**Wearable walking exoskeleton in a clear ball**

**Who and why**
- A media artist shows computer-evolved gaits on a living person. Visitors watch the wearer being walked, slowly, inside a clear inflatable ball.
- One piece is made. The maker is a small metal workshop that welds steel only and makes no moulds or dies.

**Wearer**
- One adult, up to 1,000 N.
- Hip to knee 410 mm, knee to sole 450, shoulder to elbow 280, elbow to grip 340.
- Round the waist 900 mm, thigh 600, calf 400.

**Movement**
- Trunk, hips, knees, shoulders and elbows are driven.
- Thigh 20° back to 60° forward; knee straight to 80°; legs spread to 30°; trunk sways 10° each way; arms forward to 90°; elbows bend to 120°.
- Moves a relaxed leg (7 kg at the sole) and a relaxed arm (2.5 kg at the hand).
- A full thigh swing within 20 s; no joint faster than 15°/s.
- The figure gives at least 1° each way as weight shifts, without tipping.

**Loads**
- Floor in front of the wearer: 2,000 N, for wearer and helper.
- Chest support: 200 N forward.

**Ball and room**
- The ball stays closed all round, beneath the wearer too. Only leads and air pass through.
- Filled within 10 minutes, with fresh air throughout.
- Ball and figure fit a space of 2.5 x 2.5 x 2.5 m. Controls may stand beside it.
- Complete set 110 kg at most, carried in pieces by two people.

**Power and safety**
- 24 V on the figure, from a 480 W supply on 230 V mains. Set points come from a laptop by USB.
- Wearer and operator can each stop everything.
- Joints hold when power fails. The wearer can then be freed without tools.
- No drive presses on the hand with more than 150 N.

**Design reasoning**

**Walking without standing**

The first question is what carries the person. If the legs do, one knee bent to 80° lies about 276 mm off the line from hip to sole. At 1,000 N that is 276 Nm, and balance has to be solved as well. If the wearer sits, each leg drive moves only 7 kg at the sole. I seat the wearer astride a bicycle saddle, which leaves the thighs free, and let the feet walk in the air, with about 30 mm between the soles' supports and a deck.

The saddle sits on a bent 25 mm stainless rod that runs back through two upright masts, 95 mm apart. Its clamp is 185 mm ahead of the front mast's centre, so 1,000 N gives 185 Nm. At the bolt hole there that is about 131 MPa. The masts take it as push and pull: 185/95 x 1,000 = 1,950 N up at the rear one and 2,950 N down at the front one. A 45° strut props the front mast from the base frame.

**A closed ball under a heavy figure**

The ball must stay whole beneath the wearer. Bolting the figure to a stand through the film would mean sealing every bolt. Standing it on the floor inside the ball keeps the film whole but gives no movement. So the deck rests on a bowl of interlocking ribs inside the ball. The bowl rides on four ball transfer units outside it, with the film between.

The units stand on a square of 700 mm. Each bears on a flat steel shoe that leans 31°, so the load also pushes the posts outward. Ledgers with wedge heads, as scaffold has them, tie the posts together and come apart with a hammer. The shoes are flat for a reason. Shoes curved about the bowl's centre, 1,043 mm up, would let a load centred at about 1,080 fall to one side. On flat ones the bowl climbs as it rolls. Corner angles stop it at 1.2° each way.

**Eleven axes, one kind of drive**

Each leg needs spread, hip swing and knee; each arm needs shoulder and elbow; the trunk needs one roll axis. A gearmotor at each joint would need a large reduction and a brake. A push rod with a self-locking screw holds without power and uses the limb as its lever, so I buy eleven with end switches and position sensors.

The hip's worst case is a straight leg at 70° forward: 7 x 9.81 x 0.86 x sin 70° = 55 Nm, plus about 16 for the limb itself. The hip rod's lever is 66 mm at the rear end of travel and 70 at the front. At 1,200 N it gives 79 and 84 Nm. The others, at their least lever:

- Knee: 47 mm x 900 N = 42 Nm, against about 36.
- Spread: 48 mm x 1,400 N = 67 Nm, against about 56.
- Shoulder: 53 mm x 430 N = 23 Nm, against about 19.
- Elbow: 45 mm x 600 N = 27 Nm, against about 10.
- Waist: 68 mm x 340 N = 23 Nm, against about 13.

The rods could push 1,500 or 2,000 N. Current limits on the driver boards hold them to these thrusts.

Each joint turns on two sealed ball bearings, 6000 in legs and waist and 608 in the arms, clamped by shoulder screws. The spread axes lie 30 mm above the hips, so that the links don't close on the pelvis. A wearer will step on a sole to mount, whatever I say. This twists the hip bar, so that bar is a heavy 30 x 60 profile with 3 mm more wall round its closed cell, and each fork has a screw in both cells.

**Making one of it**

Welded steel tube would be stiff, but heavy and hard to correct on a single piece. Slotted 6063 profile is sawn, drilled and bolted, and its slots allow places to shift: 30 series for frame and legs, 20 series for the shoulder frame. Only posts and ledgers are welded, in steel, and then zinc plated.

Ribs, deck and flat brackets are laser-cut aluminium. The mast gussets are 2 mm stainless with bent flanges. Hinge cheeks, forks and crossbars are milled from 6061, because their bearing seats and pivot bores must be true. Helmet and chest shell are printed in resin, and the shoulder cones in nylon, which needs no mould. Straps are 38 mm webbing with side-release buckles.

**Leads, air and getting out**

A 24 V, 20 A supply stands outside. Power, USB and stop leads enter through glands in the film and run up between the masts. With every drive at its limit they draw 12.9 A, or 310 W. Two stop buttons in series, at the wearer's right thumb and on the operator's tripod, open a safety relay that cuts all drives. A separate reset button restores them. Leads have slack loops at the joints.

A 60 m³/h blower fills the 4 m³ ball and runs on while anyone is inside. Used air leaves by a relief valve.

To free the wearer, the helper opens the zip and the buckles, lifts off the helmet's magnetic front and draws the two pins at the saddle's nose, which release the chest shell. One pin of each actuator has an R-clip and is also drawn by hand, so any joint can be moved without power.

Assembly starts with the levelled stand. The open ball is laid over it, and the ribs, base frame, deck and masts are built inside. Then come crossbars, shoulder frame, legs, saddle, chest shell, arms and helmet. The ball is drawn up last. Any actuator comes out by its two pins.

**Check against the brief**

- Space: met. The ball is 2 m across and the helmet's top is at 2,010 mm. Filled, the ball rests about 90 mm above the floor, so it ends at about 2,090 of the 2,500 allowed.
- Mass: 79 kg estimated; to be weighed. Bolts and wedges take it apart for carrying.
- Wearer of 1,000 N: to be tested. With the chest's 200 N, 373 mm above it, the post bears 260 Nm or 184 MPa, and 304 yields at about 205. That leaves too little for a jolt, so it needs a stronger stainless bar. Slots along the mast would leave the rear mast's pull, about 2,730 N with the chest's load, to the bolts' friction, so the gussets' holes are round. The bolts bear on the steel at four of them, with about 680 N or 57 MPa at each.
- Floor, 2,000 N: missed toward the edges. Shared evenly between left and right in the middle of the front half, it holds: a 200 mm strip of the 5 mm deck across a 210 mm gap sees 126 MPa at most, of about 190 at yield, and each front ball about 1,190 N of its 1,470. Over a single ball it would exceed the rating, and at the rim it would tip the empty bowl, so people must step on near the middle. Three things have still to be worked out. Padded props on the floor under the rim, just clear of the bowl's roll, must keep it from tipping without cutting the film that passes over them. The ball units and their shoes, now 3 mm, must bear 2,000/cos 31° = 2,330 N plus the figure's share. The deck's overhang outside the ribs must bear the full 2,000 N.
- Chest, 200 N: to be tested. It puts 200 x 204/32 = 1,275 N on each pin in the saddle's nose.
- Relaxed limbs: to be tested. The torques above exceed the need by about a sixth or more, but rest on the current limits, so each drive's thrust must be measured there.
- Ranges: knee 90°, spread 35°, trunk 12°, arms 105° and elbows 135° are met. The hip itself reaches 25° back and 70° forward, but I expect the wearer's thigh to meet the chest shell at 40 to 50°. The 60° is missed with a person in it. The shell's lower edge must be cut back over the thighs, as far as a fitting on the wearer shows at the drives' full 70°.
- Speed: met. The full thigh swing takes 130 mm at 8 mm/s, or 16 s of the 20 allowed; the fastest joint, the elbow, reaches 10°/s of 15.
- Give: the stops allow 1.2° each way; whether the shifting weight rolls the bowl that far is to be tested. With the wearer it doesn't tip: the load is centred about 1,080 mm up, and the flat shoes right it up to 2,000. Empty, the bowl leans back on its stops.
- Hand force: to be tested. The elbow drive gives 135 N. At 600 N too, the shoulder drive would give 44.5 Nm/0.244 m = 182 N with the arm folded, and the waist drive 43.5 Nm/0.185 m = 235 N on a hand held level with the waist's axis. So the driver boards hold the shoulder to 430 N and the waist to 340 N. That gives 31.9 Nm/0.244 m = 131 N and 24.6 Nm/0.185 m = 133 N. The force at the hand must be measured, as motor current is only a rough guide to thrust.
- Power: met, with 310 W of 480. Stops and holding: met by the circuit and the screws, of which the spread's holds most, 56/0.048 = 1,170 N of its rated 1,500.
- Filling and air: about five minutes; to be tested with a wearer.
- Closed ball: provided for; how long the film lasts between balls and shoes is to be tested. Release without tools: provided for; to be timed.
- Fit: met. The limb lengths are built in. The belts span 780 to 1,020 mm, for 900, and the cuffs close round up to 720 and 480, for 600 and 400.

Other weak spots: a full step on a sole's inner edge, in line with the shank, loads one knee bearing with about 3.3 kN, above its static rating of about 2 kN, so one steps close to the shank. Even there the spread actuator must hold about 2.1 kN, above its rated 1,500 N. So while someone gets on or off, the drives are stopped with the legs straight down and at 5° of spread, and a beech wedge between each ankle plate and the deck takes the step. The two wedges come with the set, but are left out of the model below. They are 160 mm long, 60 wide and 33 to 47 thick, and are pushed in from the outer side until they are tight. The operator presses the reset button only when both hang on the tripod. If the power fails in mid-stride, the legs can't be driven there and the wedges don't fit. The wearer then keeps off the soles and gets down to the deck on the helper's arm. From the saddle a straight leg ends about 75 mm above it, so the foot must be stretched; this is still to be tried. The legs can't close below 5° of spread, or the soles would meet the gussets. The drives can bend the hand loop if the hand is blocked, so its 8 mm rod must be made thicker, to bear their 135 N. The chest hose hangs in front of the stride, where a foot can catch it, and must be led down the middle, between the legs.

The model below doesn't yet have the stronger post, the props and stronger parts for the floor, the cut-back chest shell, the thicker hand loop or the moved hose. All these changes hold up its release, the shell's because the hip drives would press a thigh against it.

design.py (build123d, millimetres) builds the pieces and their assembly, and ends with product, the parts list, where each made piece names the folder of its shop programs. Its other words: bodies: what moves as one, the first standing still; joins: how the copies of a body hold; joints: a tree, each at 0 in the pose drawn; stops: copies that meet at the end of a range; loops: pins that close a linkage; couples: gears, screws, belts and cables; cables: drawn only; order: each copy with the way it comes from, and how far; show: about six seconds of the product at work; beside: lies by the product; slings: cloth or cord fast to two bodies; bends: pressed aside as the other moves; carries: the load of its use; yearly: how many are made in a year; spec: the ratings, loads, sizes and flows of such a product; drives: what moves each axis; tools: tool points with their payload. Part 1 of 5:

FILE: design.py
"""Wearable exoskeleton on a round deck, under a slack inflatable ball.

The wearer sits on a saddle. Eleven push-rod actuators move waist, hips, knees, shoulders and elbows.
x is to the right, y to the rear, z up. A limb hangs along -z of its own frame and swings about x.
"""

import math
from collections import defaultdict
from contextlib import contextmanager
from typing import NamedTuple

from build123d import *


X, Y, Z = Vector(1, 0, 0), Vector(0, 1, 0), Vector(0, 0, 1)
STANDING = (Align.CENTER, Align.CENTER, Align.MIN)
HANGING = (Align.CENTER, Align.CENTER, Align.MAX)
SIDES = {"left": 1, "right": -1}  # as the wearer has them
CLEAR = {3: 3.4, 4: 4.5, 5: 5.5, 6: 6.6, 8: 9}  # clearance holes
PITCH = {3: 0.5, 5: 0.8, 6: 1, 8: 1.25, 12: 1.75, 20: 2.5}

# Pose and ranges, in degrees from hanging straight down. Each range ends at its actuator's end switches
SPREAD, SPREAD_RANGE = 5, (5, 35)  # further in, the soles would meet the gussets
HIP, HIP_RANGE = 47, (-25, 70)
KNEE, KNEE_RANGE = 57, (0, 90)
WAIST, WAIST_RANGE = -2.5, (-12, 12)
SHOULDER, SHOULDER_RANGE = 22, (20, 105)  # its low end and the elbow's hold forearm and hand above hip and thigh, whatever the other axes do
ELBOW, ELBOW_RANGE = 52, (50, 135)

# Skeleton
HIP_X, HIP_Y, HIP_Z = 205, -15, 1215
SPREAD_X, SPREAD_Z = 90, HIP_Z + 30  # above the hips, so that they don't close on the pelvis as they spread
THIGH, SHANK = 410, 450
WAIST_Z = 1470
SHOULDER_X, SHOULDER_Y, SHOULDER_Z = 240, 30, 1710
UPPER_ARM, FOREARM = 280, 340


class Series(NamedTuple):
    """A family of slotted aluminium profile, with the slot nut and screw seat that suit it."""
    size: float
    slot: float
    lip: float
    room: float
    floor: float
    web: float
    corner: float
    core: float
    core_thread: int
    nut_thread: int
    sink: float


S30 = Series(size=30, slot=8.2, lip=2.2, room=16.5, floor=6, web=1.6, corner=2, core=6.8, core_thread=8, nut_thread=6, sink=9)
S20 = Series(size=20, slot=6.2, lip=1.8, room=11, floor=4.5, web=1.2, corner=1.5, core=4.2, core_thread=5, nut_thread=5, sink=0)
SINK_D, CORE_TAP = 9, 2.5  # seat of an M5 cap screw; depth of a tapped core, in diameters


class Pivot(NamedTuple):
    """A hinge: two cheeks or plates carry ball bearings, and a shoulder screw clamps the next link, hub thick, between them."""
    name: str
    hub: float
    bearing: str
    pin: float
    seat: float
    wide: float
    ring: float
    thread: int
    spacer: float
    sleeve: float
    flange: float
    cheek: float
    head: float


# Bearings 6000 and 608 on ISO 7379 shoulder screws
LEG = Pivot("Leg", S30.size, "6000", pin=10, seat=26, wide=8, ring=15.1, thread=8, spacer=2.5, sleeve=16, flange=25, cheek=12, head=20)
ARM = Pivot("Arm", S20.size, "608", pin=8, seat=22, wide=7, ring=12.5, thread=6, spacer=2, sleeve=11, flange=18, cheek=10, head=17)
FORE = ARM._replace(name="Forearm", hub=12, spacer=6)
CHEEK_GAP, CHEEK_BOLTS, CHEEK_BOLT, CHEEK_TAIL, KNEE_HORN = 36, (53, 103), 6, 115, 30
SEAT_PRESS, SEAT_LEDGE, LEAD_IN, ROD_CHAMFER = 0.02, 2, 0.4, 0.5
SPACER_PRESS, SPACER_PLAY, SPACER_STEP, SPACER_RELIEF, FORK_SLEEVE = 0.05, 0.03, 0.5, (0.9, 0.6), 14
KEY_SHORT, KEY_HIGH, KEY_PLAY, CHEEK_BLEND, CHEEK_PAD_T = 10, 2, 0.25, 12, 6


class Actuator(NamedTuple):
    """A bought push rod: eye to eye when shut, stroke, newtons, mm a second, amperes idle and at full thrust."""
    name: str
    shut: float
    stroke: float
    thrust: float
    speed: float
    idle: float
    amperes: float


HIP_DRIVE = Actuator("Hip actuator", 255, 150, 2000, 8, 0.5, 2.2)
KNEE_DRIVE = Actuator("Knee actuator", 200, 100, 2000, 8, 0.5, 2.2)
ARM_DRIVE = Actuator("Arm actuator", 205, 100, 1500, 8, 0.4, 1.7)
TRUNK_DRIVE = Actuator("Trunk actuator", 160, 30, 1500, 8, 0.4, 1.7)
AXES = {"hip spread": (TRUNK_DRIVE, 1400), "hip swing": (HIP_DRIVE, 1200), "knee": (KNEE_DRIVE, 900),
        "shoulder": (ARM_DRIVE, 430), "elbow": (ARM_DRIVE, 600), "waist roll": (TRUNK_DRIVE, 340)}  # these three press on a hand with less than 150 N
EYE, EYE_BORE, EYE_NECK = 20, 8.1, 18
BOX_HALF, WORM_BOX, SPUR_BOX, BARREL_D, ROD_OUT = 20, 60, 28, 32, 24
WORM_MOTOR_D, WORM_MOTOR_X, WORM_MOTOR_Y = 48, (38, 136), 10
SPUR_MOTOR_D, SPUR_MOTOR_X, SPUR_MOTOR_LONG = 38, 38, 68
LEAD_SCREW_D, DRIVE_NUT_D, DRIVE_NUT_LONG, GUIDE_LONG = 12, 25, 12, 14

# Clevises and their places along the bars
CLEVIS_WIDE, CLEVIS_HALF, CLEVIS_BASE, CLEVIS_HIGH, CLEVIS_EAR = 30, 16, 9, 32, 9
CLEVIS_GAP, CLEVIS_SCREW, CLEVIS_BORE = 20.4, 9, 8
TOE_WIDE, TOE_START, TOE_REACH, TOE_BLEND = 20, 20, 38, 7.5  # the toe stops the knee at straight
PAD_LONG, PAD_T = 12, 2
PIN_D, PIN_HEAD_D, PIN_HEAD, PIN_PLAY, PIN_TIP = 7.96, 12, 2.5, 0.3, 2
CLIP_GROOVE, CLIP_D, CLIP_T, GROOVE_WIDE = 7, 14, 0.9, 0.95  # DIN 6799
HAND_PIN_HEAD, HAND_PIN_HOLE, HAND_PIN_END, SPRING_WIRE = (14, 3), 2, 3.5, 1.6  # ISO 2341 B, with an R-clip
HIP_ANCHOR, HIP_LEVER, KNEE_LEVER = 335, 90, 247
SHOULDER_ANCHOR, ELBOW_LEVER = 255, 245
WAIST_ANCHOR_Z, WAIST_LEVER = 1303, 72

# Supports and ledgers. Posts, rosettes and ledger tubes have the sizes of ringlock scaffold: tube 48.3, rosette 122 x 10
SUPPORT = 350
FOOT_D, FOOT_HIGH, SPINDLE, SPINDLE_TOP = 100, 22, 20, 100
POST_Z, POST_D, POST_WALL, POST_LONG, POST_EYE, POST_EYE_Z = 65, 48.3, 3.2, 130, 8, 92
PLUG_D, PLUG_LONG, PLUG_COLLAR, PLUG_PLAY = 48, 18, 3, 0.4
LEDGER_Z, LEDGER_D, LEDGER_WALL = 110, 48.3, 2
ROSETTE_D, ROSETTE_T, ROSETTE_IN, ROSETTE_OUT, ROSETTE_SLOT, ROSETTE_EYE = 122, 10, 33, 51, 8.4, (28, 18)
HEAD_END, HEAD_WIDE, HEAD_HIGH, HEAD_NOSE, HEAD_PLAY = 78, 52, 56, 20, 0.8
WEDGE_T, WEDGE_BACK, WEDGE_UP, WEDGE_DOWN, WEDGE_ANGLE = 8, 35, 52, 46, 5
BALL_D, BALL_PLAY, BALL_CUP_D, BALL_STUD, BALL_STUD_LONG = 32, 0.05, 40, 12, 16

# The slack ball, in rows of z, half width, half depth, middle in x and y, and depth of the folds
CLOAK_T, CLOAK_PANELS, CLOAK_SAG = 1, 64, 4
FILM_PRESSED = 0.2  # what the balls leave of it under the bowl
CLOAK_ROWS = [(0, 700, 770, 15, 0, 16), (50, 752, 808, 15, 0, 17), (170, 770, 800, 15, 0, 19), (480, 768, 735, 15, 0, 24), (900, 718, 635, 15, -10, 26), (1320, 608, 525, 5, -15, 20),
              (1712, 484, 350, -10, 40, 2), (1760, 420, 315, -12, 45, 2), (1870, 300, 245, -16, 45, 2), (1980, 214, 165, -22, 40, 1)]
CROWN = (186, 115, -24, 40, 0)
CLOAK_FOLD = [(0, 630, 660, 5, 0, 10), (45, 596, 606, 0, 0, 8), (165, 578, 578, 0, 0, 4)]  # it turns in on the floor, and climbs back over the stand
CLOAK_GRID = (0, 65, 130, 190, 250, 305, 352, 384, 394)  # its creases under the bowl, to each side in x and y
# Its fittings, each at a row and panel of the film. Zip and valves are at the rear
FILM_GLANDS = {"supply": (1, 29), "data": (2, 30), "stop": (2, 29)}
FILLING_VALVE, RELIEF_VALVE, VALVE_D, VALVE_BORE, VALVE_OUT, AIR_HOSE_D = (1, 14), (5, 19), 36, 26, 22, 32
ZIP_PANEL, ZIP_ROWS, ZIP_WIDE, ZIP_T = 16, (2, 6), 24, 5

# Bowl and deck
DECK_D, DECK_T, DECK_Z = 1100, 5, 275
SEAM_JOG, SEAM_GAP = 65, 0.5
TRIM_T, TRIM_OVER, TRIM_UNDER, TRIM_ARC, TRIM_GRIP = 1.5, 12, 3, 179, 8
RIB_TRIMS = {"Narrow rib trim": (4, 304), "Inner rib trim": (6, 376), "Outer rib trim": (394, 536)}  # from and to, along the rib
BOWL_R, BOWL_DEEP, RIB_T, RIB_AT, SLOT_PLAY = 950, 182, 5, 385, 0.3
WIDE_HALF, WIDE_WINDOW, WIDE_RIM, WIDE_LAP = 546, (45, 290, 72), 42, 105
NARROW_WINDOW, NARROW_RIM, NARROW_LAP = (40, 190, 32), 28, 50
LUG_AT, LUG_WIDE, LUG_HIGH, CROSS_ARM, CROSS_WIDE = 140, 32, 20, 22, 10
LUG_CLIP_WIDE, LUG_CLIP_SPAN, LUG_CLIP_T, LUG_CLIP_BITE = 12, 32, 0.6, 0.1
TAB_LONG, NARROW_TAB, WIDE_TAB = 50, 280, 475
RIB_NOTCH_AT, RIB_NOTCH_D = 320, 24
BOWL_Z, RIB_IN, RIB_OUT = DECK_Z + BOWL_R - BOWL_DEEP, RIB_AT - RIB_T / 2, RIB_AT + RIB_T / 2

# An angle joins the narrow ribs at each corner, and the shoe inside it rides on a ball unit, with the film between.
# The shoes are flat, so the bowl climbs as it rolls: it rights itself while its load's centre is lower than 2,000 (1,080 with the wearer)
CORNER_LEG, CORNER_HIGH, CORNER_DOWN, CORNER_R, CORNER_SCREWS, CORNER_SCREW_DOWN = 75, 44, 2, 5, (326, 344), 10.5
SHOE_R, SHOE_T, SHOE_HEEL, SHOE_TAB_END, SHOE_TOE, SHOE_TAB_HIGH = 942, 3, 312, 358, 372, 28
ROLL, ROLL_TURN = 1.2, 2.5  # degrees each way, until the angles meet the balls, or in turning the flat shoes climb them
BALL_RATIO = (SHOE_R + FILM_PRESSED) / (BALL_D / 2)
BALL_Z = BOWL_Z - math.sqrt((SHOE_R + FILM_PRESSED + BALL_D / 2) ** 2 - 2 * SUPPORT ** 2)

# Openings in the deck
MAST_SLOT, STRUT_WINDOW, STRUT_WINDOW_Y = (400, 37), (72, 120), -218
DECK_SCREWS = [(s * x, y) for s in (1, -1) for x, y in ((255, -145), (140, -255), (255, 115))]
DECK_PORT_D, DECK_PORTS = 16.5, [(s * 200, t * y) for s in (1, -1) for t in (1, -1) for y in (300, 355)]
GLAND, LAMP_GLAND, REAR_HOSE_PORT = (-200, 300), (200, 300), (200, 355)
HOSE_PORTS = [(s * 325, -215) for s in (1, -1)]

# Base frame, masts and strut
RAIL, MAST_Y, MAST_WIDE, MAST_TOP = 255, (160, 255), 60, 1490
RAIL_IN, RAIL_Z = RAIL - S30.size / 2, DECK_Z - S30.size / 2
MAST_FRONT, MAST_REAR = MAST_Y[0] - S30.size / 2, MAST_Y[1] + S30.size / 2
CELLS = (-S30.size / 2, S30.size / 2)
ANGLE_LEG, ANGLE_WIDE, SMALL_ANGLE_WIDE, ANGLE_T, ANGLE_HOLE = 28, 26, 18, 5, 17
GUSSET_LEG, GUSSET_T, GUSSET_FLANGE, GUSSET_RELIEF, GUSSET_LINE, GUSSET_HOLES = 165, 2, 28, 8, 16, (50, 120)
GUSSET_EYE, GUSSET_EYE_AT = 8, (52, 52)
STRUT_ANGLE, STRUT_Y, STRAP_T, STRAP_R, STRAP_LEG, STRAP_HOLE = 45, -225, 3, 4, 44, 30
STRUT_RUN = MAST_FRONT - STRUT_Y

# Hip spread: crossbars with half-round caps, forks, and the anchor of both actuators
CROSSBAR_T, CROSSBAR_END, CROSSBAR_SEAT, CROSSBAR_MIDDLE = 21, 12, 10, 90
CAP_D, CAP_LONG, CAP_POCKET, CAP_SCREW, CAP_TAP = 32, 136, (18, 8), 55, 9
FORK_WIDE, FORK_WEB, FORK_PIN, FORK_LOBE = 36, 15, (65, -16), 29
FORK_FOOT, FORK_BLEND, FORK_SCREWS = 42, 10, (0, -S30.size)  # the foot has a screw in each cell of the hip bar
FORK_LONG, FORK_OFFSET = HIP_X - S30.size / 2 - SPREAD_X, CROSSBAR_T - CROSSBAR_END / 2
FORK_Y = (MAST_FRONT - FORK_OFFSET, MAST_REAR + FORK_OFFSET)
FORK_SPACER = (FORK_WIDE - LEG.wide) / 2
ANCHOR_X, ANCHOR_Z, ANCHOR_HIGH, ANCHOR_SLOT = 80, 1094, 20, 24
ANCHOR_SINK_D, ANCHOR_SINK = 17, CLEVIS_WIDE - CROSSBAR_T  # it takes the same fitted screws as a crossbar

# Hip link: the hip bar, a drop bar at its rear end, and a brace outside them close a triangle
LINK_END, LINK_DROP, BRACE_GAP, BRACE_OVER = HIP_ANCHOR + 32, 185, 5, 18
BRACE_TOP, BRACE_FOOT = Vector(0, FORK_Y[0] - HIP_Y, S30.size), Vector(0, LINK_END + S30.size / 2, -LINK_DROP)
BRACE_LONG = round((BRACE_FOOT - BRACE_TOP).length, 1)

# Saddle: y, half width, underside and top from the clamp's mouth
SADDLE_Y, SADDLE_Z = -25, 1045
SADDLE_ROWS = [(-161, 21, 54, 84), (-135, 21, 52, 87), (-100, 21, 50, 89), (-45, 28, 48, 88), (0, 45, 48, 86), (40, 68, 50, 88), (80, 76, 54, 92), (105, 62, 62, 93), (114, 40, 70, 90)]
SEAT_D, SEAT_GRIP, SEAT_BEND, SEAT_Z, SEAT_OVER = 25, 35, 50, 945, 3  # the standard 25.0 seat post; it runs through both masts
CLAMP_D, CLAMP_Y, CLAMP_Z, CLAMP_WIDE = 33, 23, 12, 16

# Chest shell: depth, width, height, upper and lower corner radius
SHELL_ROWS = [(0, 260, 330, 124, 76), (50, 258, 328, 122, 76), (90, 243, 312, 112, 74), (118, 210, 262, 86, 62), (135, 172, 160, 34, 30)]
SHELL_WALL, SHELL_FRONT_WALL, SHELL_RIM_Y, SHELL_Z = 3, 6, -175, 1318
SHELL_SEAM, SHELL_HEAD_D, SHELL_HEAD = 1, 6.5, 1.2
SHELL_HEADS = [(s * x, y) for s in (1, -1) for x, y in ((12, 100), (12, 135), (100, 10), (100, 28))]
PANEL, PANEL_T, PANEL_RIM, PANEL_WINDOW = (146, 110), 4, 8, (116, 92)
PANEL_SCREWS = [(s * 65, y) for s in (1, -1) for y in (-47, 0, 47)]
COVER, COVER_T, COVER_Y, COVER_EYE = (30, 15), 3, 40, 6.2
LAMP_THREAD, LAMP_D, LAMP_HIGH, LAMP_DEEP = 6, 8, 2, 14  # it lights while the drives have power
BOSS_D, BOSS_TOP_D, BOSS_HIGH, BOSS_FLANGE, BOSS_CAP, BOSS_SCREWS, BOSS_BORE = 58, 40, 22, 3, 5, 24, 34
PILOT = {2.9: 2.3, 4.2: 3.3}
STRAP_BOSS_D, STRAP_BOSS = 22, 16

# A bracket under the shell straddles the saddle's nose. Two pins with R-clips free it, with the shell
NOSE_T, NOSE_GAP, NOSE_LONG, NOSE_EDGE, NOSE_PINS, NOSE_PIN_Z = 3, 43, 56, 12, (-172, -140), 1114
NOSE_SCREWS = [(s * 9, deep) for s in (1, -1) for deep in (12, 44)]
SHELL_FOOT, SHELL_FOOT_Z, SHELL_RIB, SHELL_RIB_HIGH = (60, 14, 62), 1151, 6, 100

# Straps and soles. Every strap goes round the bar of a ladder lock, and its tail lies back along it
WEB_WIDE, WEB_T, CUFF_R, THIGH_CUFF, SMALL_CUFF, CUFF_TIP = 38, 2, 16, 200, 120, 5
BUCKLE_LONG, BUCKLE_WIDE, BUCKLE_T, BUCKLE_BODY, BUCKLE_BARS, BUCKLE_BAR, BUCKLE_LIP, BUCKLE_BITE = 88, 46, 12, 50, 64, 4, 5, 0.1
BELT_DEPTH, BELT_DOWN, BELT_DROOP, BELT_RUN, BELT_R = 15, 18, 25, 208, 80
CHEST_STRAP_Z, CHEST_STRAP_DROOP, ARM_STRAP_SPLAY = 1600, 62, (-14, 28)
CUFF_AT = {"thigh": 230, "shank": 330}
SOLE_T, SOLE_WIDE, SOLE_OVER, SOLE_TOE, SOLE_TOE_WIDE, SOLE_HEEL, SOLE_R = 6, 135, 15, 140, 80, 80, 12
ANKLE_TAB, ANKLE_DEEP, ANKLE_FLANGE, ANKLE_R, ANKLE_TAB_SCREW, ANKLE_SCREWS = 42, 38, 20, 5, 24, (24, 100)

# Shoulder frame
PACK_X, PACK_Z, PACK_CROSS_Z, POST_TOP = 140, (1520, 1660), (1540, 1640), 1722
PACK_FRONT, PACK_REAR = MAST_Y[0] - S20.size / 2, MAST_Y[1] + S20.size / 2
PACK_MIDDLE, PACK_CELLS = sum(PACK_Z) / 2, (-S20.size / 2, S20.size / 2)
WAIST_T, WAIST_RELIEF, WAIST_ARM, WAIST_TAB, WAIST_BLEND, FOAM_T = 20, 7.5, 50, 1568, 6, 10
WAIST_SCREWS = [(s * 38, PACK_Z[0]) for s in (1, -1)] + [(x, 1555) for x in PACK_CELLS]
WING_T, WING_BOLTS, WING_FOOT, WING_TAP = 10, (1682, 1710), 1668, 14
WING_Y = [y - (S20.size + WING_T) / 2 for y in MAST_Y]
UPRIGHT_X, STUB_X, STUB_LONG, REAR_PLATE, REAR_PLATE_T = 45, 110, 60, (290, 170), 3
STUBS, REAR_PLATE_Y = [(s * STUB_X, z) for s in (1, -1) for z in PACK_Z], PACK_REAR + STUB_LONG + REAR_PLATE_T
BOARD, BOARD_T, BOARD_X, BOARD_LIFT, BOARD_HOLE = (100, 108), 1.6, 88, 8, 3.2
BOARD_HOLES = [(s * 45, t * 49) for s in (1, -1) for t in (1, -1)]
CHANNELS = {"hip spread": (-26, -47), "hip swing": (0, -47), "knee": (26, -47), "shoulder": (-26, 47), "elbow": (0, 47), "waist roll": (26, 47)}
POWER_PLUG, LINK_PLUG, USB_PLUG, PLUG_HIGH, STANDOFF_D = (43, 12), (44, -20), (-50, 0), 7, 4.2

# Arms. Places are seen from the side: to the rear, and up from the link's own axis
SHOULDER_EYE, ELBOW_EYE, ARM_WEB, ARM_EAR, ARM_BLEND, ARM_GAP = (66, -34), (15, 75 - UPPER_ARM), 22, 18, 3, 22
ARM_FORK, ARM_CRANK, STRAP_TIE = (30, -190), (30, -238), (17, -124)
ARM_TIES, TIE_D = [(54, -86), STRAP_TIE, ARM_CRANK], 12
ARM_SEAT = ARM.hub / 2 + ARM.spacer + ARM.wide - ARM_GAP / 2
WRIST, WRIST_LONG, WRIST_R, FOREARM_KNEE, ROD_SOCKET, ROD_PLAY = 283, 34, 3, 220, 28, 0.5
LOOP_D, LOOP_WIDE, LOOP_LONG, LOOP_BEND, LOOP_APART = 8, 55, 116, 12, 20
WRIST_END = WRIST + WRIST_LONG / 2
LOOP_LEG = FOREARM - WRIST_END + ROD_SOCKET

# Stop circuit: the wearer's button lies by the right thumb, the operator's and the reset button behind the laptop
STOP_THREAD, STOP_HOLE, STOP_DEEP, STOP_T, STOP_WIDE = 16, 16.2, 28, 5, 30  # IEC 60947-5-1, mounting hole D16
THUMB, THUMB_SCREWS = (10, -65), (-9, 9)
STATION_X, STATION_SCREWS, STATION_RESET, STATION_STOP = -55, (-40, -12), 20, 60
RELAY, RELAY_AT, RELAY_TAB, RELAY_SCREW = (22.5, 100, 114), (CELLS[0], 1355), 2, 58
FUSE, FUSE_AT, FUSE_SCREW = (16, 34, 20), (CELLS[1], 1390), -25

# Helmet and cones
HEAD_T, HEAD_GAP, HEAD_FOOT, HEAD_TOP, HEAD_TIP, HEAD_R = 8, 122, PACK_Z[1] + S20.size / 2, 1940, (118, 160), 10
HEAD_HEEL, HEAD_CHIN, HEAD_CROSS_Z, HEAD_CROSS_Y, HEAD_CROSS_SCREWS, HEAD_PILOT = 1705, 1835, 1790, (135, 220), (150, 205), 13
HELMET_LUG, HELMET_LUG_Y, HELMET_SCREW_Y, HELMET_SCREW_Z = (16, 50, 84), 142, 131, (-20, 40)
HELMET_R, HELMET_WALL, HELMET_Z, PORT_TILT, NECK_D, NECK_TILT = 130, 3, 1880, 24, 170, 25
COLLAR_D, COLLAR_OUT, PORT_D, RING_D, RING_T, BEZEL_T, BEZEL_D, RING_LOBE, RING_SCREWS = 176, 108, 112, 164, 3, 2, 90, 8, 69
LIP_HIGH, MAGNET_D, MAGNET_T, MAGNET_R, MAGNET_BOSS, MAGNET_ANGLES = 6, 8, 3, 119.5, 13, (-25, 50, 130, 205)
TOOTH_FOOT, TOOTH_TIP, TOOTH_HIGH, TOOTH_PLAY, NECK_BEAD = 32, 10, 14, 0.25, 5
TAB_Y, TAB_T, TAB_HOLE = -52, 6, 143
HOSE_D, HOSE_WAY, HOSE_BOSS = 16, (0.68, 0.2, 0.7), (121, 131)
FITTING_THREAD, FITTING_LONG = 16, 22
SUPPLY_LEAD_D, MOTOR_LEAD_D, SIGNAL_LEAD_D = 8, 5, 4
YOKE_WIDE, YOKE_DEEP, HARNESS_ANGLE, HARNESS_R, HARNESS_END = 84, 70, 50, 10, 11
CONE_X, CONE_R, CONE_WAIST_R, CONE_LONG, CONE_WALL, CONE_NOTCH, CONE_NOTCH_ARC = 266, 66, 44, 208, 2.5, 35, 130
DISC_D, DISC_BORE, DISC_T, DISC_SCREWS, CONE_TURN = 112, 60, 3, 51, 120
STALK_D, STALK_LONG, STALK_AT, STALK_THREAD = 8, 45, 36, 8
DISC_X = SHOULDER_X + ARM_GAP / 2 + ARM.cheek + STALK_LONG

# Control end
TRIPOD_AT, TRIPOD_HIGH, TRIPOD_HUB, TRIPOD_REACH, TRIPOD_TURN = (-1228, -275), 1040, 540, 265, -83
TRIPOD_TRAY, LAPTOP = (340, 260, 10), (335, 230, 18)
SUPPLY_AT, SUPPLY = (-990, 300), (190, 100, 50)
STRIP_AT, STRIP = (840, 370), (200, 55, 40)
BLOWER_AT, BLOWER_D, BLOWER_WIDE, BLOWER_Z, BLOWER_MOTOR, BLOWER_MOUTH = (230, 1080), 130, 50, 75, (80, 70), (-95, 120)


class Hole(NamedTuple):
    """A cross hole in a bar, drilled from the face that looks along way, with a seat sink deep."""
    z: float
    way: Vector
    d: float
    off: float = 0
    sink: float = 0
    reamed: bool = False


class Bar(NamedTuple):
    """A length of profile along z, cells wide in x. tapped: -1 for the start, 1 for the end. heavy: more wall round the closed cell."""
    series: Series
    cells: int
    start: float
    end: float
    holes: list = []
    tapped: tuple = ()
    mitre: float = 0
    heavy: float = 0


def cheek_holes(z):
    return [Hole(z + at, X, CLEAR[CHEEK_BOLT]) for at in CHEEK_BOLTS]


def clevis_holes(series, z, face):
    return [Hole(z + s * CLEVIS_SCREW, -face, CLEAR[5], sink=series.sink) for s in (1, -1)]


def spacer_hole(pivot, z=0, way=X):
    return [Hole(z, way, pivot.sleeve, reamed=True)]


BAR_HOLE = 8.5  # M8 through a profile
HEAVY_WALL = 3  # the heavy 30 x 60 profile has the same outside, and this much more wall inside
MAST_HOLES = ([Hole(DECK_Z + z, X, CLEAR[6]) for z in GUSSET_HOLES] + [Hole(SPREAD_Z, Y, LEG.pin, x, reamed=True) for x in CELLS] + spacer_hole(LEG, WAIST_Z, Y)
              + [Hole(SEAT_Z, X, CLEAR[8]), Hole(SEAT_Z, Y, SEAT_D, reamed=True)])
SPINE_HOLES = [Hole(x, X, CLEAR[5]) for x in PACK_CELLS]
REAR_WALL_HOLES = [Hole(s * x, way, CLEAR[5]) for s in (1, -1) for x, way in ((UPRIGHT_X, X), (STUB_X, Y))]
BARS = {
    "Front rail": Bar(S30, 1, -RAIL - S30.size / 2, RAIL + S30.size / 2, [Hole(x, X, BAR_HOLE) for x in CELLS]),
    "Rear rail": Bar(S30, 1, -RAIL - S30.size / 2, RAIL + S30.size / 2),
    "Inner rail": Bar(S30, 1, -RAIL_IN, RAIL_IN),
    "Spine": Bar(S30, 2, -RAIL_IN, MAST_FRONT, tapped=(-1,)),
    "Front mast": Bar(S30, 2, DECK_Z, MAST_TOP, MAST_HOLES),
    "Rear mast": Bar(S30, 2, DECK_Z, MAST_TOP, MAST_HOLES + [Hole(ANCHOR_Z, Y, LEG.pin, x, reamed=True) for x in CELLS] + clevis_holes(S30, WAIST_ANCHOR_Z, X)),
    "Strut": Bar(S30, 2, S30.size / 2, STRUT_RUN / math.cos(math.radians(STRUT_ANGLE)) - S30.size / 2, mitre=STRUT_ANGLE),
    # The closed cell of the heavy double profile bears the twist of the hip spread, and of a step on the sole; cheeks on its lower half, forks across both
    "Hip bar": Bar(S30, 2, CHEEK_GAP, LINK_END, [Hole(z, Y, CLEAR[CHEEK_BOLT], CELLS[1]) for z in CHEEK_BOLTS] + clevis_holes(S30, HIP_ANCHOR, X)
                   + [Hole(y - HIP_Y, Y, BAR_HOLE, x) for y in FORK_Y for x in CELLS], tapped=(1,), heavy=HEAVY_WALL),
    "Hip drop bar": Bar(S30, 1, -LINK_DROP - BRACE_OVER, 1.5 * S30.size, [Hole(z, Y, BAR_HOLE) for z in (0, S30.size)] + [Hole(-LINK_DROP, X, BAR_HOLE)]),
    "Hip brace": Bar(S30, 1, -BRACE_OVER, BRACE_LONG + BRACE_OVER, [Hole(z, X, BAR_HOLE) for z in (0, BRACE_LONG)]),
    "Thigh bar": Bar(S30, 1, CHEEK_GAP - THIGH, LEG.head, spacer_hole(LEG) + cheek_holes(-THIGH) + clevis_holes(S30, -HIP_LEVER, Y) + clevis_holes(S30, CHEEK_BOLTS[0] - THIGH, Y)),
    "Shank bar": Bar(S30, 1, -SHANK, KNEE_HORN, spacer_hole(LEG) + clevis_holes(S30, -KNEE_LEVER, Y), tapped=(-1,)),
    "Sole bar": Bar(S30, 1, -S30.size / 2, SOLE_WIDE - S30.size / 2, [Hole(0, X, BAR_HOLE)]),
    "Pack rail": Bar(S20, 1, S20.size / 2 - PACK_X, PACK_X - S20.size / 2, tapped=(-1, 1)),
    "Pack lever rail": Bar(S20, 1, S20.size / 2 - PACK_X, PACK_X - S20.size / 2, clevis_holes(S20, WAIST_LEVER, -X) + REAR_WALL_HOLES, tapped=(-1, 1)),
    "Pack top rail": Bar(S20, 1, S20.size / 2 - PACK_X, PACK_X - S20.size / 2, SPINE_HOLES, tapped=(-1, 1)),
    "Pack rear rail": Bar(S20, 1, S20.size / 2 - PACK_X, PACK_X - S20.size / 2, SPINE_HOLES + REAR_WALL_HOLES, tapped=(-1, 1)),
    "Pack cross rail": Bar(S20, 1, MAST_Y[0] + S20.size / 2, MAST_Y[1] - S20.size / 2, tapped=(-1, 1)),
    "Pack spine": Bar(S20, 2, PACK_Z[0] + S20.size / 2, PACK_Z[1] - S20.size / 2, tapped=(1,)),
    "Pack post": Bar(S20, 1, PACK_Z[0] - S20.size / 2, POST_TOP, [Hole(z, X, CLEAR[5]) for z in PACK_Z] + [Hole(z, Y, CLEAR[5]) for z in PACK_CROSS_Z + WING_BOLTS]),
    "Pack upright": Bar(S20, 1, PACK_Z[0] + S20.size / 2, PACK_Z[1] - S20.size / 2, tapped=(-1, 1)),
    "Pack stub": Bar(S20, 1, PACK_REAR, PACK_REAR + STUB_LONG, tapped=(-1, 1)),
    "Shoulder bar": Bar(S20, 1, -ARM.head, SHOULDER_ANCHOR + 20, spacer_hole(ARM) + clevis_holes(S20, SHOULDER_ANCHOR, Y)
                        + [Hole(y - SHOULDER_Y, X, CLEAR[5]) for y in WING_Y]),
}


def facing(point, z_dir, x_dir=None):
    """A place at point, with its z along z_dir."""
    return Location(Plane(origin=point, x_dir=x_dir, z_dir=z_dir))


# ---------------------------------------------------------------- Slotted profile

def cell_centres(series, cells):
    return [(k - (cells - 1) / 2) * series.size for k in range(cells)]


def profile(series, cells, heavy=0):
    """The section of a slotted profile, one or two cells wide."""
    half, under = series.size / 2, series.size / 2 - series.lip
    flank = [(series.slot / 2, half), (series.slot / 2, under), (series.room / 2, under),
             (series.room / 2, series.room / 2 + series.web), (series.floor - series.web, series.floor)]
    centres = cell_centres(series, cells)
    slots = [Pos(x, 0) * Rot(0, 0, turn) for x in centres for turn in (0, 180)] + [Pos(centres[0], 0) * Rot(0, 0, 90), Pos(centres[-1], 0) * Rot(0, 0, -90)]
    with BuildSketch() as section:
        RectangleRounded(series.size * cells, series.size, series.corner)
        with Locations(*slots):
            Polygon(*flank[::-1], *[(-x, y) for x, y in flank], align=None, mode=Mode.SUBTRACT)
        with Locations(*[Pos(x, 0) * Rot(0, 0, 40) for x in centres]):
            Circle(series.core / 2, mode=Mode.SUBTRACT)
        if cells == 2:
            neck, belly, roof = half - series.room / 2 - series.web - heavy, half - series.floor - heavy, under - heavy
            side = [(neck, -roof), (neck, -series.room / 2), (belly, series.web - series.floor),
                    (belly, series.floor - series.web), (neck, series.room / 2), (neck, roof)]
            Polygon(*side, *[(-x, -y) for x, y in side], align=None, mode=Mode.SUBTRACT)
    return section.sketch


def hole_mouth(bar, hole):
    """Where a cross hole starts, and how far it is through."""
    through = bar.series.size * (bar.cells if hole.way.X else 1)
    return hole.way * through / 2 + X * hole.off + Z * hole.z, through


def make_bar(name):
    bar = BARS[name]
    spare = bar.series.size if bar.mitre else 0
    with BuildPart() as part:
        with BuildSketch(Plane.XY.offset(bar.start - spare)):
            add(profile(bar.series, bar.cells, bar.heavy))
        extrude(amount=bar.end - bar.start + 2 * spare)
        if bar.mitre:
            lean = math.tan(math.radians(bar.mitre))
            split(bisect_by=Plane((0, 0, bar.start), z_dir=(0, lean, 1)))
            split(bisect_by=Plane((0, 0, bar.end), z_dir=(0, lean, -1)))
        for hole in bar.holes:
            mouth, through = hole_mouth(bar, hole)
            with Locations(facing(mouth, hole.way)):
                Cylinder(hole.d / 2, through, align=HANGING, mode=Mode.SUBTRACT)
                if hole.sink:
                    Cylinder(SINK_D / 2, hole.sink, align=HANGING, mode=Mode.SUBTRACT)
        for end in bar.tapped:
            with Locations(*[facing((x, 0, bar.end if end > 0 else bar.start), Z * end) for x in cell_centres(bar.series, bar.cells)]):
                Cylinder(bar.series.core_thread / 2, CORE_TAP * bar.series.core_thread, align=HANGING, mode=Mode.SUBTRACT)
    return part.part


def make_front_rail():
    return make_bar("Front rail")


def make_rear_rail():
    return make_bar("Rear rail")


def make_inner_rail():
    return make_bar("Inner rail")


def make_spine():
    return make_bar("Spine")


def make_front_mast():
    return make_bar("Front mast")


def make_rear_mast():
    return make_bar("Rear mast")


def make_strut():
    return make_bar("Strut")


def make_hip_bar():
    return make_bar("Hip bar")


def make_hip_drop_bar():
    return make_bar("Hip drop bar")


def make_hip_brace():
    return make_bar("Hip brace")


def make_thigh_bar():
    return make_bar("Thigh bar")


def make_shank_bar():
    return make_bar("Shank bar")


def make_sole_bar():
    return make_bar("Sole bar")


def make_pack_rail():
    return make_bar("Pack rail")


def make_pack_lever_rail():
    return make_bar("Pack lever rail")


def make_pack_top_rail():
    return make_bar("Pack top rail")


def make_pack_rear_rail():
    return make_bar("Pack rear rail")


def make_pack_upright():
    return make_bar("Pack upright")


def make_pack_stub():
    return make_bar("Pack stub")


def make_pack_cross_rail():
    return make_bar("Pack cross rail")


def make_pack_spine():
    return make_bar("Pack spine")


def make_pack_post():
    return make_bar("Pack post")


def make_shoulder_bar():
    return make_bar("Shoulder bar")


# ---------------------------------------------------------------- Supports, bowl and deck

def make_support_post():
    """A bar through its cross hole holds it while the foot is screwed up or down."""
    with BuildPart() as part:
        with BuildSketch(Plane.XY.offset(PLUG_COLLAR)):
            Circle(POST_D / 2)
            Circle(POST_D / 2 - POST_WALL, mode=Mode.SUBTRACT)
        extrude(amount=POST_LONG - 2 * PLUG_COLLAR)
        with Locations(facing(Z * POST_EYE_Z, Y)):
            Cylinder(POST_EYE / 2, 2 * POST_D, mode=Mode.SUBTRACT)
    return part.part


PLUG_SPIGOT = POST_D - 2 * POST_WALL - PLUG_PLAY


def make_plug(thread):
    """Closes a post's end; the outer face of its collar lies on z = 0."""
    with BuildPart() as part:
        Cylinder(PLUG_D / 2, PLUG_COLLAR, align=STANDING)
        Cylinder(PLUG_SPIGOT / 2, PLUG_LONG, align=STANDING)
        chamfer(part.edges().sort_by(Axis.Z)[-1], 1)
        Cylinder(thread / 2, PLUG_LONG, align=STANDING, mode=Mode.SUBTRACT)
    return part.part


def make_foot_plug():
    return make_plug(SPINDLE)


def make_top_plug():
    return make_plug(BALL_STUD)


def make_rosette():
    with BuildPart() as part:
        with BuildSketch():
            Circle(ROSETTE_D / 2)
            Circle(POST_D / 2 + 0.15, mode=Mode.SUBTRACT)
            with PolarLocations((ROSETTE_IN + ROSETTE_OUT) / 2, 4):
                RectangleRounded(ROSETTE_OUT - ROSETTE_IN, ROSETTE_SLOT, 0.2, mode=Mode.SUBTRACT)
            with PolarLocations((ROSETTE_IN + ROSETTE_OUT) / 2, 4, start_angle=45):
                SlotOverall(*ROSETTE_EYE, rotation=90, mode=Mode.SUBTRACT)
        extrude(amount=ROSETTE_T)
    return part.part


def make_ledger_tube():
    with BuildPart() as part:
        with BuildSketch():
            Circle(LEDGER_D / 2)
            Circle(LEDGER_D / 2 - LEDGER_WALL, mode=Mode.SUBTRACT)
        extrude(amount=SUPPORT - HEAD_END, both=True)
    return part.part


CORNER_HOLES = [(RIB_OUT + STRAP_T - at, CORNER_HIGH / 2 + CORNER_DOWN - CORNER_SCREW_DOWN) for at in CORNER_SCREWS]


def make_corner_angle():
    """Its outer corner runs along y. It hangs below the ribs' tips, and ends the bowl's roll against a ball unit."""
    t = STRAP_T
    with BuildPart() as part:
        with BuildSketch(Plane.XZ):
            add(bent_section([(-CORNER_LEG, t / 2), (-t / 2, t / 2), (-t / 2, CORNER_LEG)], t, STRAP_R))
        extrude(amount=CORNER_HIGH / 2, both=True)
        fillet(part.edges().filter_by(Axis.Z).group_by(Axis.X)[0] + part.edges().filter_by(Axis.X).group_by(Axis.Z)[-1], CORNER_R)
        with Locations(*[facing(way * at + Y * y, out) for way, out in ((-X, Z), (Z, -X)) for at, y in CORNER_HOLES]):
            Cylinder(CLEAR[5] / 2, t, align=STANDING, mode=Mode.SUBTRACT)
    return part.part


SHOE_UP = Vector(-SUPPORT, -SUPPORT, BOWL_Z - BALL_Z).normalized()
SHOE = Plane(Z * BOWL_Z - SHOE_UP * SHOE_R, (Y - X).cross(SHOE_UP), SHOE_UP)


def shoe_height(x, y):
    return SHOE.origin.Z - ((x - SHOE.origin.X) * SHOE_UP.X + (y - SHOE.origin.Y) * SHOE_UP.Y) / SHOE_UP.Z


def on_shoe(x, y):
    return SHOE.to_local_coords(Vector(x, y, shoe_height(x, y)))


# The face of the tab that lies on a rib: x runs along its bend, and y up the tab
SHOE_EDGE = on_shoe(RIB_IN, SHOE_TAB_END) - on_shoe(RIB_IN, SHOE_HEEL)
SHOE_TAB = Plane(on_shoe(RIB_IN, SHOE_HEEL), SHOE_EDGE, SHOE.to_local_coords(SHOE.origin + X))
SHOE_BEND, SHOE_OUT = math.degrees(math.acos(-SHOE_UP.X)), SHOE_TAB.x_dir.cross(Z)
SHOE_SETBACK = 2 * SHOE_T * math.tan(math.radians(SHOE_BEND / 2))
SHOE_ROOT = SHOE_TAB.origin - SHOE_OUT * SHOE_SETBACK


def shoe_sole():
    """Half of the face that the ball runs on."""
    with BuildSketch() as sole:
        Polygon(*[(p.X, p.Y) for p in (on_shoe(SHOE_HEEL, SHOE_HEEL), SHOE_ROOT, SHOE_ROOT + SHOE_EDGE, on_shoe(SHOE_TOE, SHOE_TOE))], align=None)
    return sole.sketch


def shoe_tab():
    """Its top is cut level, just under the deck."""
    spot = lambda at, down: SHOE_TAB.to_local_coords(SHOE.to_local_coords(Vector(RIB_IN, at, DECK_Z - down)))
    with BuildSketch() as tab:
        with Locations((0, SHOE_SETBACK)):
            Rectangle(SHOE_EDGE.length, SHOE_TAB_HIGH - SHOE_SETBACK, align=Align.MIN)
        Polygon(*[(p.X, p.Y) for p in (spot(0, CORNER_DOWN), spot(RIB_IN, CORNER_DOWN), spot(RIB_IN, -CORNER_HIGH))], align=None, mode=Mode.SUBTRACT)
        with Locations(*[(p.X, p.Y) for at in CORNER_SCREWS for p in [spot(at, CORNER_SCREW_DOWN)]]):
            Circle(CLEAR[5] / 2, mode=Mode.SUBTRACT)
    return tab.sketch


def make_ball_shoe():
    """The ball runs under z = 0, about the origin; a tab is turned up to each rib."""
    with BuildPart() as part:
        extrude(shoe_sole(), SHOE_T, dir=(0, 0, 1))
        with BuildSketch(Plane(SHOE_ROOT, SHOE_EDGE, SHOE_OUT)):
            Rectangle(SHOE_EDGE.length, SHOE_T, align=Align.MIN)
        revolve(axis=Axis(SHOE_ROOT + Z * 2 * SHOE_T, -SHOE_EDGE), revolution_arc=SHOE_BEND)
        with BuildSketch(SHOE_TAB):
            add(shoe_tab())
        extrude(amount=-SHOE_T)
        mirror(about=Plane.XZ)
    return part.part


def rib_blank(offset, half, window, rim, tab):
    """A slice of the bowl, offset from its middle, hanging from y = 0, with two windows and two tabs."""
    radius, (near, far, top) = math.sqrt(BOWL_R ** 2 - offset ** 2), window
    with BuildSketch() as windows:
        with Locations((0, BOWL_R - BOWL_DEEP)):
            Circle(radius - rim)
        with Locations(*[(s * (near + far) / 2, -top) for s in (1, -1)]):
            panes = Rectangle(far - near, BOWL_DEEP, align=(Align.CENTER, Align.MAX), mode=Mode.PRIVATE)
        add(panes, mode=Mode.INTERSECT)
    with BuildSketch() as blank:
        with Locations((0, BOWL_R - BOWL_DEEP)):
            Circle(radius)
        Rectangle(2 * half, BOWL_DEEP + 1, align=(Align.CENTER, Align.MAX), mode=Mode.INTERSECT)
        add(windows.sketch, mode=Mode.SUBTRACT)
        with Locations((tab, 0), (-tab, 0)):
            Rectangle(TAB_LONG, 2 * DECK_T - 1)
    return blank.sketch


def rib_lugs():
    """Two lugs that stand through the deck; a spring clip on each holds the deck down."""
    with BuildSketch() as lugs:
        with Locations((LUG_AT, 0), (-LUG_AT, 0)):
            RectangleRounded(LUG_WIDE, 2 * LUG_HIGH, 8)
    return lugs.sketch


def from_below(at, up_to):
    """Halving slots that are open to the rib's curved edge."""
    with BuildSketch() as slots:
        with Locations(*[(x, -up_to) for x in at]):
            Rectangle(RIB_T + SLOT_PLAY, BOWL_DEEP, align=(Align.CENTER, Align.MAX))
    return slots.sketch


def make_narrow_rib():
    with BuildPart() as part:
        with BuildSketch():
            add(rib_blank(RIB_AT, RIB_IN, NARROW_WINDOW, NARROW_RIM, NARROW_TAB))
            add(rib_lugs())
            Rectangle(RIB_T + SLOT_PLAY, 2 * NARROW_LAP, mode=Mode.SUBTRACT)
            with Locations(*[(s * at, -CORNER_SCREW_DOWN) for s in (1, -1) for at in CORNER_SCREWS]):
                Circle(CLEAR[5] / 2, mode=Mode.SUBTRACT)
        extrude(amount=RIB_T)
    return part.part


def make_keel_rib():
    """Runs fore and aft, recessed for the frame's spine."""
    with BuildPart() as part:
        with BuildSketch():
            add(rib_blank(0, WIDE_HALF, WIDE_WINDOW, WIDE_RIM, WIDE_TAB))
            Rectangle(2 * RAIL + S30.size + 2 * SLOT_PLAY, 2 * S30.size, mode=Mode.SUBTRACT)
            Rectangle(RIB_T + SLOT_PLAY, 2 * WIDE_LAP, mode=Mode.SUBTRACT)
            add(from_below((RIB_AT, -RIB_AT), NARROW_LAP), mode=Mode.SUBTRACT)
        extrude(amount=RIB_T)
    return part.part


def make_cross_rib():
    """Runs from side to side, notched for the side rails, the spine and the cables."""
    with BuildPart() as part:
        with BuildSketch():
            add(rib_blank(0, WIDE_HALF, WIDE_WINDOW, WIDE_RIM, WIDE_TAB))
            add(rib_lugs())
            Rectangle(MAST_WIDE + 2 * SLOT_PLAY, 2 * S30.size, mode=Mode.SUBTRACT)
            with Locations((RAIL, 0), (-RAIL, 0)):
                Rectangle(S30.size + 2 * SLOT_PLAY, 2 * S30.size, mode=Mode.SUBTRACT)
            with Locations((RIB_NOTCH_AT, 0), (-RIB_NOTCH_AT, 0)):
                SlotOverall(2 * RIB_NOTCH_D, RIB_NOTCH_D, rotation=90, mode=Mode.SUBTRACT)
            add(from_below((RIB_AT, -RIB_AT), NARROW_LAP), mode=Mode.SUBTRACT)
            add(from_below((0,), WIDE_LAP), mode=Mode.SUBTRACT)
        extrude(amount=RIB_T)
    return part.part


QUARTERS = [Rot(0, 0, 90 * k) for k in range(4)]
LUGS = [turn * Pos(s * LUG_AT, RIB_AT) for turn in QUARTERS for s in (1, -1)] + [Pos(s * LUG_AT, 0) for s in (1, -1)]
TABS = [turn * Pos(s * NARROW_TAB, RIB_AT) for turn in QUARTERS for s in (1, -1)] + [turn * Pos(WIDE_TAB, 0) for turn in QUARTERS]


def deck_half(side):
    """The rear (1) or front (-1) half of the deck, with all that the halves have in common."""
    seam = [(-DECK_D, -SEAM_JOG), (-SEAM_JOG, -SEAM_JOG), (SEAM_JOG, SEAM_JOG), (DECK_D, SEAM_JOG), (DECK_D, DECK_D), (-DECK_D, DECK_D)]
    with BuildSketch() as half:
        Circle(DECK_D / 2)
        Polygon(*[(side * x, side * (y + SEAM_GAP / 2)) for x, y in seam], align=None, mode=Mode.INTERSECT)
        with Locations(*TABS):
            Rectangle(TAB_LONG + 2 * SLOT_PLAY, RIB_T + SLOT_PLAY, mode=Mode.SUBTRACT)
        with Locations(*LUGS):
            Rectangle(LUG_WIDE + 2 * SLOT_PLAY, RIB_T + SLOT_PLAY, mode=Mode.SUBTRACT)
            SlotOverall(CROSS_ARM, CROSS_WIDE, rotation=90, mode=Mode.SUBTRACT)
        with Locations(*DECK_SCREWS):
            Circle(CLEAR[6] / 2 + 0.2, mode=Mode.SUBTRACT)
        with Locations(*DECK_PORTS, *HOSE_PORTS):
            Circle(DECK_PORT_D / 2, mode=Mode.SUBTRACT)
    return half.sketch


def make_front_deck():
    with BuildPart() as part:
        with BuildSketch():
            add(deck_half(-1))
            with Locations((0, STRUT_WINDOW_Y)):
                RectangleRounded(*STRUT_WINDOW, 3, mode=Mode.SUBTRACT)
        extrude(amount=DECK_T)
    return part.part


def make_rear_deck():
    with BuildPart() as part:
        with BuildSketch():
            add(deck_half(1))
            with Locations(*[(0, y) for y in MAST_Y]):
                RectangleRounded(*MAST_SLOT, 2, mode=Mode.SUBTRACT)
        extrude(amount=DECK_T)
    return part.part


# ---------------------------------------------------------------- Bent sheet

def bent_section(points, t, radius):
    """A strip t thick, seen along its bends; points run along its middle, radius is the inner one."""
    with BuildSketch() as section:
        with BuildLine():
            FilletPolyline(*points, radius=radius + t / 2)
        trace(line_width=t)
    return section.sketch


def gusset_web():
    root, blunt = 2 * GUSSET_T, 3 * GUSSET_T + 4
    return [(GUSSET_RELIEF, root), (GUSSET_LEG, root), (GUSSET_LEG, blunt), (blunt, GUSSET_LEG), (root, GUSSET_LEG), (root, GUSSET_RELIEF), (GUSSET_RELIEF, GUSSET_RELIEF)]

def make_gusset():
    """A triangle with a flange along each leg. Turned a quarter, it serves on the mast's other side."""
    t, leg = GUSSET_T, GUSSET_LEG
    flange = bent_section([(2 * t + 1, t / 2), (t / 2, t / 2), (t / 2, GUSSET_FLANGE)], t, t)
    with BuildPart() as part:
        with BuildSketch():
            Polygon(*gusset_web(), align=None)
            with Locations(GUSSET_EYE_AT):
                Circle(GUSSET_EYE / 2, mode=Mode.SUBTRACT)
        extrude(amount=t)
        for plane in (Plane.YZ.offset(GUSSET_RELIEF), Plane.XZ.offset(-leg)):
            with BuildSketch(plane):
                add(flange)
            extrude(amount=leg - GUSSET_RELIEF)
        for along, out in ((X, Y), (Y, X)):
            with BuildSketch(*[Plane(along * at + Z * GUSSET_LINE, along, out) for at in GUSSET_HOLES]):
                Circle(CLEAR[6] / 2)
            extrude(amount=t, mode=Mode.SUBTRACT)
    return part.part


def make_strut_bracket():
    """Lies in the blunt corner at each end of the strut. The corner runs along y."""
    t, turn = STRAP_T, math.radians(STRUT_ANGLE)
    up, normal = Vector(math.cos(turn), 0, math.sin(turn)), Vector(-math.sin(turn), 0, math.cos(turn))
    knee, tip = (-t / 2 * math.tan(turn / 2), t / 2), up * STRAP_LEG + normal * t / 2
    with BuildPart() as part:
        with BuildSketch(Plane.XZ):
            add(bent_section([(-STRAP_LEG, t / 2), knee, (tip.X, tip.Z)], t, STRAP_R))
        extrude(amount=MAST_WIDE / 2, both=True)
        with Locations(*[facing(way * STRAP_HOLE + Y * y, out) for way, out in ((-X, Z), (up, normal)) for y in CELLS]):
            Cylinder(CLEAR[6] / 2, t, align=STANDING, mode=Mode.SUBTRACT)
    return part.part


# ---------------------------------------------------------------- Joints

def seat_cutter(pivot, depth):
    """A bearing seat below z = 0, with a lead-in and a ledge for the outer ring."""
    radius = (pivot.seat - SEAT_PRESS) / 2
    with BuildPart() as cutter:
        Cylinder(radius, depth, align=HANGING)
        Cone(radius, radius + LEAD_IN, LEAD_IN, align=HANGING)
        Cylinder(pivot.seat / 2 - SEAT_LEDGE, 2 * depth, align=HANGING)
    return cutter.part


def pin_bore(d, through):
    """A bore about z = 0, with a lead-in at each end."""
    with BuildPart() as cutter:
        Cylinder(d / 2, through)
        with Locations(*[facing(Z * s * through / 2, Z * s) for s in (1, -1)]):
            Cone(d / 2, d / 2 + LEAD_IN, LEAD_IN, align=HANGING)
    return cutter.part


def cheek_outline():
    with BuildSketch() as outline:
        Circle(LEG.head)
        Rectangle(CHEEK_TAIL, S30.size, align=(Align.MIN, Align.CENTER))
        fillet([v for v in outline.vertices() if 0 < v.X < LEG.head and abs(v.Y) > 1], CHEEK_BLEND)
        fillet(outline.vertices().group_by(Axis.X)[-1], 5)
    return outline.sketch


def cheek_key():
    with BuildSketch() as key:
        with Locations((sum(CHEEK_BOLTS) / 2, 0)):
            SlotOverall(CHEEK_BOLTS[1] - CHEEK_BOLTS[0] - KEY_SHORT, S30.slot - KEY_PLAY)
    return key.sketch


def make_leg_cheek():
    """z = 0 lies on the bar, and the key sits in its slot. The head is relieved so that the next bar swings free."""
    seat = seat_cutter(LEG, LEG.wide)
    with BuildPart() as part:
        extrude(cheek_outline(), -LEG.cheek)
        extrude(cheek_key(), KEY_HIGH)
        with Locations((CHEEK_GAP, 0)):
            Box(2 * CHEEK_TAIL, 3 * LEG.head, LEG.spacer, align=(Align.MAX, Align.CENTER, Align.MAX), mode=Mode.SUBTRACT)
        with Locations((0, 0, -LEG.spacer)):
            add(seat, mode=Mode.SUBTRACT)
        with Locations(*[(x, 0) for x in CHEEK_BOLTS]):
            Cylinder(CLEAR[CHEEK_BOLT] / 2, LEG.cheek, align=HANGING, mode=Mode.SUBTRACT)
    return part.part


def make_cheek_pad():
    """Covers the inner cheek of a hip or knee, flush with the screws' heads."""
    with BuildPart() as part:
        with BuildSketch():
            add(cheek_outline())
            Circle(LEG.seat / 2 - SEAT_LEDGE, mode=Mode.SUBTRACT)
            with Locations(*[(x, 0) for x in CHEEK_BOLTS]):
                Circle(CHEEK_BOLT, mode=Mode.SUBTRACT)
        extrude(amount=CHEEK_PAD_T)
    return part.part


def spacer_boss(pivot):
    """It bears on the inner ring alone."""
    return pivot.ring - 0.5


def make_spacer(pivot):
    """Its flange lies on z = 0 and bridges a bar's slot. The sleeves of a pair are pressed in until they meet, and take the nut's force."""
    (wide, less), sleeve = SPACER_RELIEF, pivot.sleeve + SPACER_PRESS
    with BuildPart() as part:
        with Locations((0, 0, -wide)):
            Cylinder(sleeve / 2, pivot.hub / 2 - wide, align=HANGING)
        chamfer(part.edges().sort_by(Axis.Z)[0], LEAD_IN)
        Cylinder((sleeve - less) / 2, wide, align=HANGING)
        Cylinder(pivot.flange / 2, pivot.spacer - SPACER_STEP, align=STANDING)
        Cylinder(spacer_boss(pivot) / 2, pivot.spacer, align=STANDING)
        Cylinder((pivot.pin + SPACER_PLAY) / 2, 2 * pivot.hub, mode=Mode.SUBTRACT)
    return part.part


def make_leg_spacer():
    return make_spacer(LEG)


def make_arm_spacer():
    return make_spacer(ARM)


def make_forearm_spacer():
    return make_spacer(FORE)


def make_fork_spacer():
    """Pressed through a fork's prong from outside, until its end at z = 0 meets the bearing's inner ring."""
    with BuildPart() as part:
        Cylinder((FORK_SLEEVE + SPACER_PRESS) / 2, FORK_SPACER, align=STANDING)
        chamfer(part.edges().sort_by(Axis.Z)[0], LEAD_IN)
        Cylinder((LEG.pin + SPACER_PLAY) / 2, FORK_SPACER, align=STANDING, mode=Mode.SUBTRACT)
    return part.part


def clevis_side(toe):
    """A clevis seen along its pin; the toe points to -x."""
    reach = math.hypot(CLEVIS_HALF, CLEVIS_HIGH - CLEVIS_BASE)
    lean = math.atan2(CLEVIS_HALF, CLEVIS_HIGH - CLEVIS_BASE) - math.asin(CLEVIS_EAR / reach)
    x, y = CLEVIS_EAR * math.cos(lean), CLEVIS_HIGH + CLEVIS_EAR * math.sin(lean)
    with BuildSketch() as side:
        with BuildLine():
            Polyline((-x, y), (-CLEVIS_HALF, CLEVIS_BASE), (-CLEVIS_HALF, 0), (CLEVIS_HALF, 0), (CLEVIS_HALF, CLEVIS_BASE), (x, y))
            ThreePointArc((x, y), (0, CLEVIS_HIGH + CLEVIS_EAR), (-x, y))
        make_face()
        if toe:
            step = PAD_LONG + PAD_T - TOE_REACH
            Polygon((-TOE_REACH, PAD_T), (step, PAD_T), (step + 2 * PAD_T, 0), (0, 0), (0, CLEVIS_BASE), (-TOE_REACH, CLEVIS_BASE), align=None)
            fillet([side.vertices().sort_by_distance(corner)[0] for corner in ((-CLEVIS_HALF, CLEVIS_BASE, 0), (step, PAD_T, 0))], TOE_BLEND)
    return side.sketch


def make_any_clevis(toe):
    """The base lies on y = 0 and the pin runs along z."""
    bore = pin_bore(CLEVIS_BORE, CLEVIS_WIDE)
    with BuildPart() as part:
        extrude(clevis_side(toe), CLEVIS_WIDE / 2, dir=(0, 0, 1), both=True)
        with Locations((0, CLEVIS_BASE)):
            Box(2 * TOE_REACH + 2, CLEVIS_HIGH + 2, CLEVIS_GAP, align=(Align.CENTER, Align.MIN, Align.CENTER), mode=Mode.SUBTRACT)
        with Locations((0, CLEVIS_HIGH)):
            add(bore, mode=Mode.SUBTRACT)
        with Locations(*[facing((s * CLEVIS_SCREW, 0, 0), Y) for s in (1, -1)]):
            Cylinder(5 / 2, CLEVIS_BASE, align=STANDING, mode=Mode.SUBTRACT)
        if toe:
            with Locations(*[facing((-TOE_START, 0, s * TOE_WIDE / 2), Z * s, -X) for s in (1, -1)]):
                Box(TOE_REACH, 2 * CLEVIS_HIGH, CLEVIS_WIDE, align=(Align.MIN, Align.CENTER, Align.MIN), mode=Mode.SUBTRACT)
    return part.part


def make_clevis():
    return make_any_clevis(False)


def make_stop_clevis():
    return make_any_clevis(True)


def make_stop_pad():
    with BuildPart() as part:
        with BuildSketch():
            RectangleRounded(PAD_LONG, TOE_WIDE, 1)
        extrude(amount=PAD_T)
    return part.part


PINS = {"Clevis pin": CLEVIS_WIDE, "Fork pin": FORK_WIDE, "Arm pin": ARM_GAP + 2 * ARM.cheek}


def make_pin(grip):
    """The head stands on z = 0; a DIN 6799 clip sits in the groove."""
    groove = grip + PIN_PLAY
    with BuildPart() as part:
        Cylinder(PIN_HEAD_D / 2, PIN_HEAD, align=STANDING)
        Cylinder(PIN_D / 2, groove + GROOVE_WIDE + PIN_TIP, align=HANGING)
        chamfer(part.edges().group_by(Axis.Z)[0], 0.6)
        with BuildSketch(Plane.XY.offset(-groove)):
            Circle(PIN_D)
            Circle(CLIP_GROOVE / 2, mode=Mode.SUBTRACT)
        extrude(amount=-GROOVE_WIDE, mode=Mode.SUBTRACT)
    return part.part


def make_clevis_pin():
    return make_pin(PINS["Clevis pin"])


def make_fork_pin():
    return make_pin(PINS["Fork pin"])


def make_arm_pin():
    return make_pin(PINS["Arm pin"])


def crossbar_outline():
    with BuildSketch() as outline:
        Rectangle(2 * SPREAD_X, CAP_D)
        with Locations((SPREAD_X, 0), (-SPREAD_X, 0)):
            Circle(LEG.head)
        fillet([v for v in outline.vertices() if abs(v.X) < SPREAD_X], CHEEK_BLEND)
    return outline.sketch


def make_crossbar():
    """z = 0 lies on a mast; each thin end carries a bearing of the hip spread. Two fitted screws place it."""
    step, seat = CROSSBAR_T - CROSSBAR_END, seat_cutter(LEG, CROSSBAR_SEAT)
    with BuildPart() as part:
        extrude(crossbar_outline(), -CROSSBAR_T)
        with Locations(*[(s * (CROSSBAR_MIDDLE / 2 + SPREAD_X), 0) for s in (1, -1)]):
            Box(2 * SPREAD_X, 3 * LEG.head, step, align=HANGING, mode=Mode.SUBTRACT)
        with Locations(*[(s * SPREAD_X, 0, -step) for s in (1, -1)]):
            add(seat, mode=Mode.SUBTRACT)
        with Locations(*[(x, 0) for x in CELLS]):
            Cylinder(LEG.pin / 2, CROSSBAR_T, align=HANGING, mode=Mode.SUBTRACT)
        with Locations((CAP_SCREW, 0), (-CAP_SCREW, 0)):
            Cylinder(CLEAR[5] / 2, CROSSBAR_T, align=HANGING, mode=Mode.SUBTRACT)
    return part.part


def cap_section():
    with BuildSketch() as section:
        Circle(CAP_D / 2)
        Rectangle(CAP_D, CAP_D, align=(Align.CENTER, Align.MAX), mode=Mode.SUBTRACT)
    return section.sketch
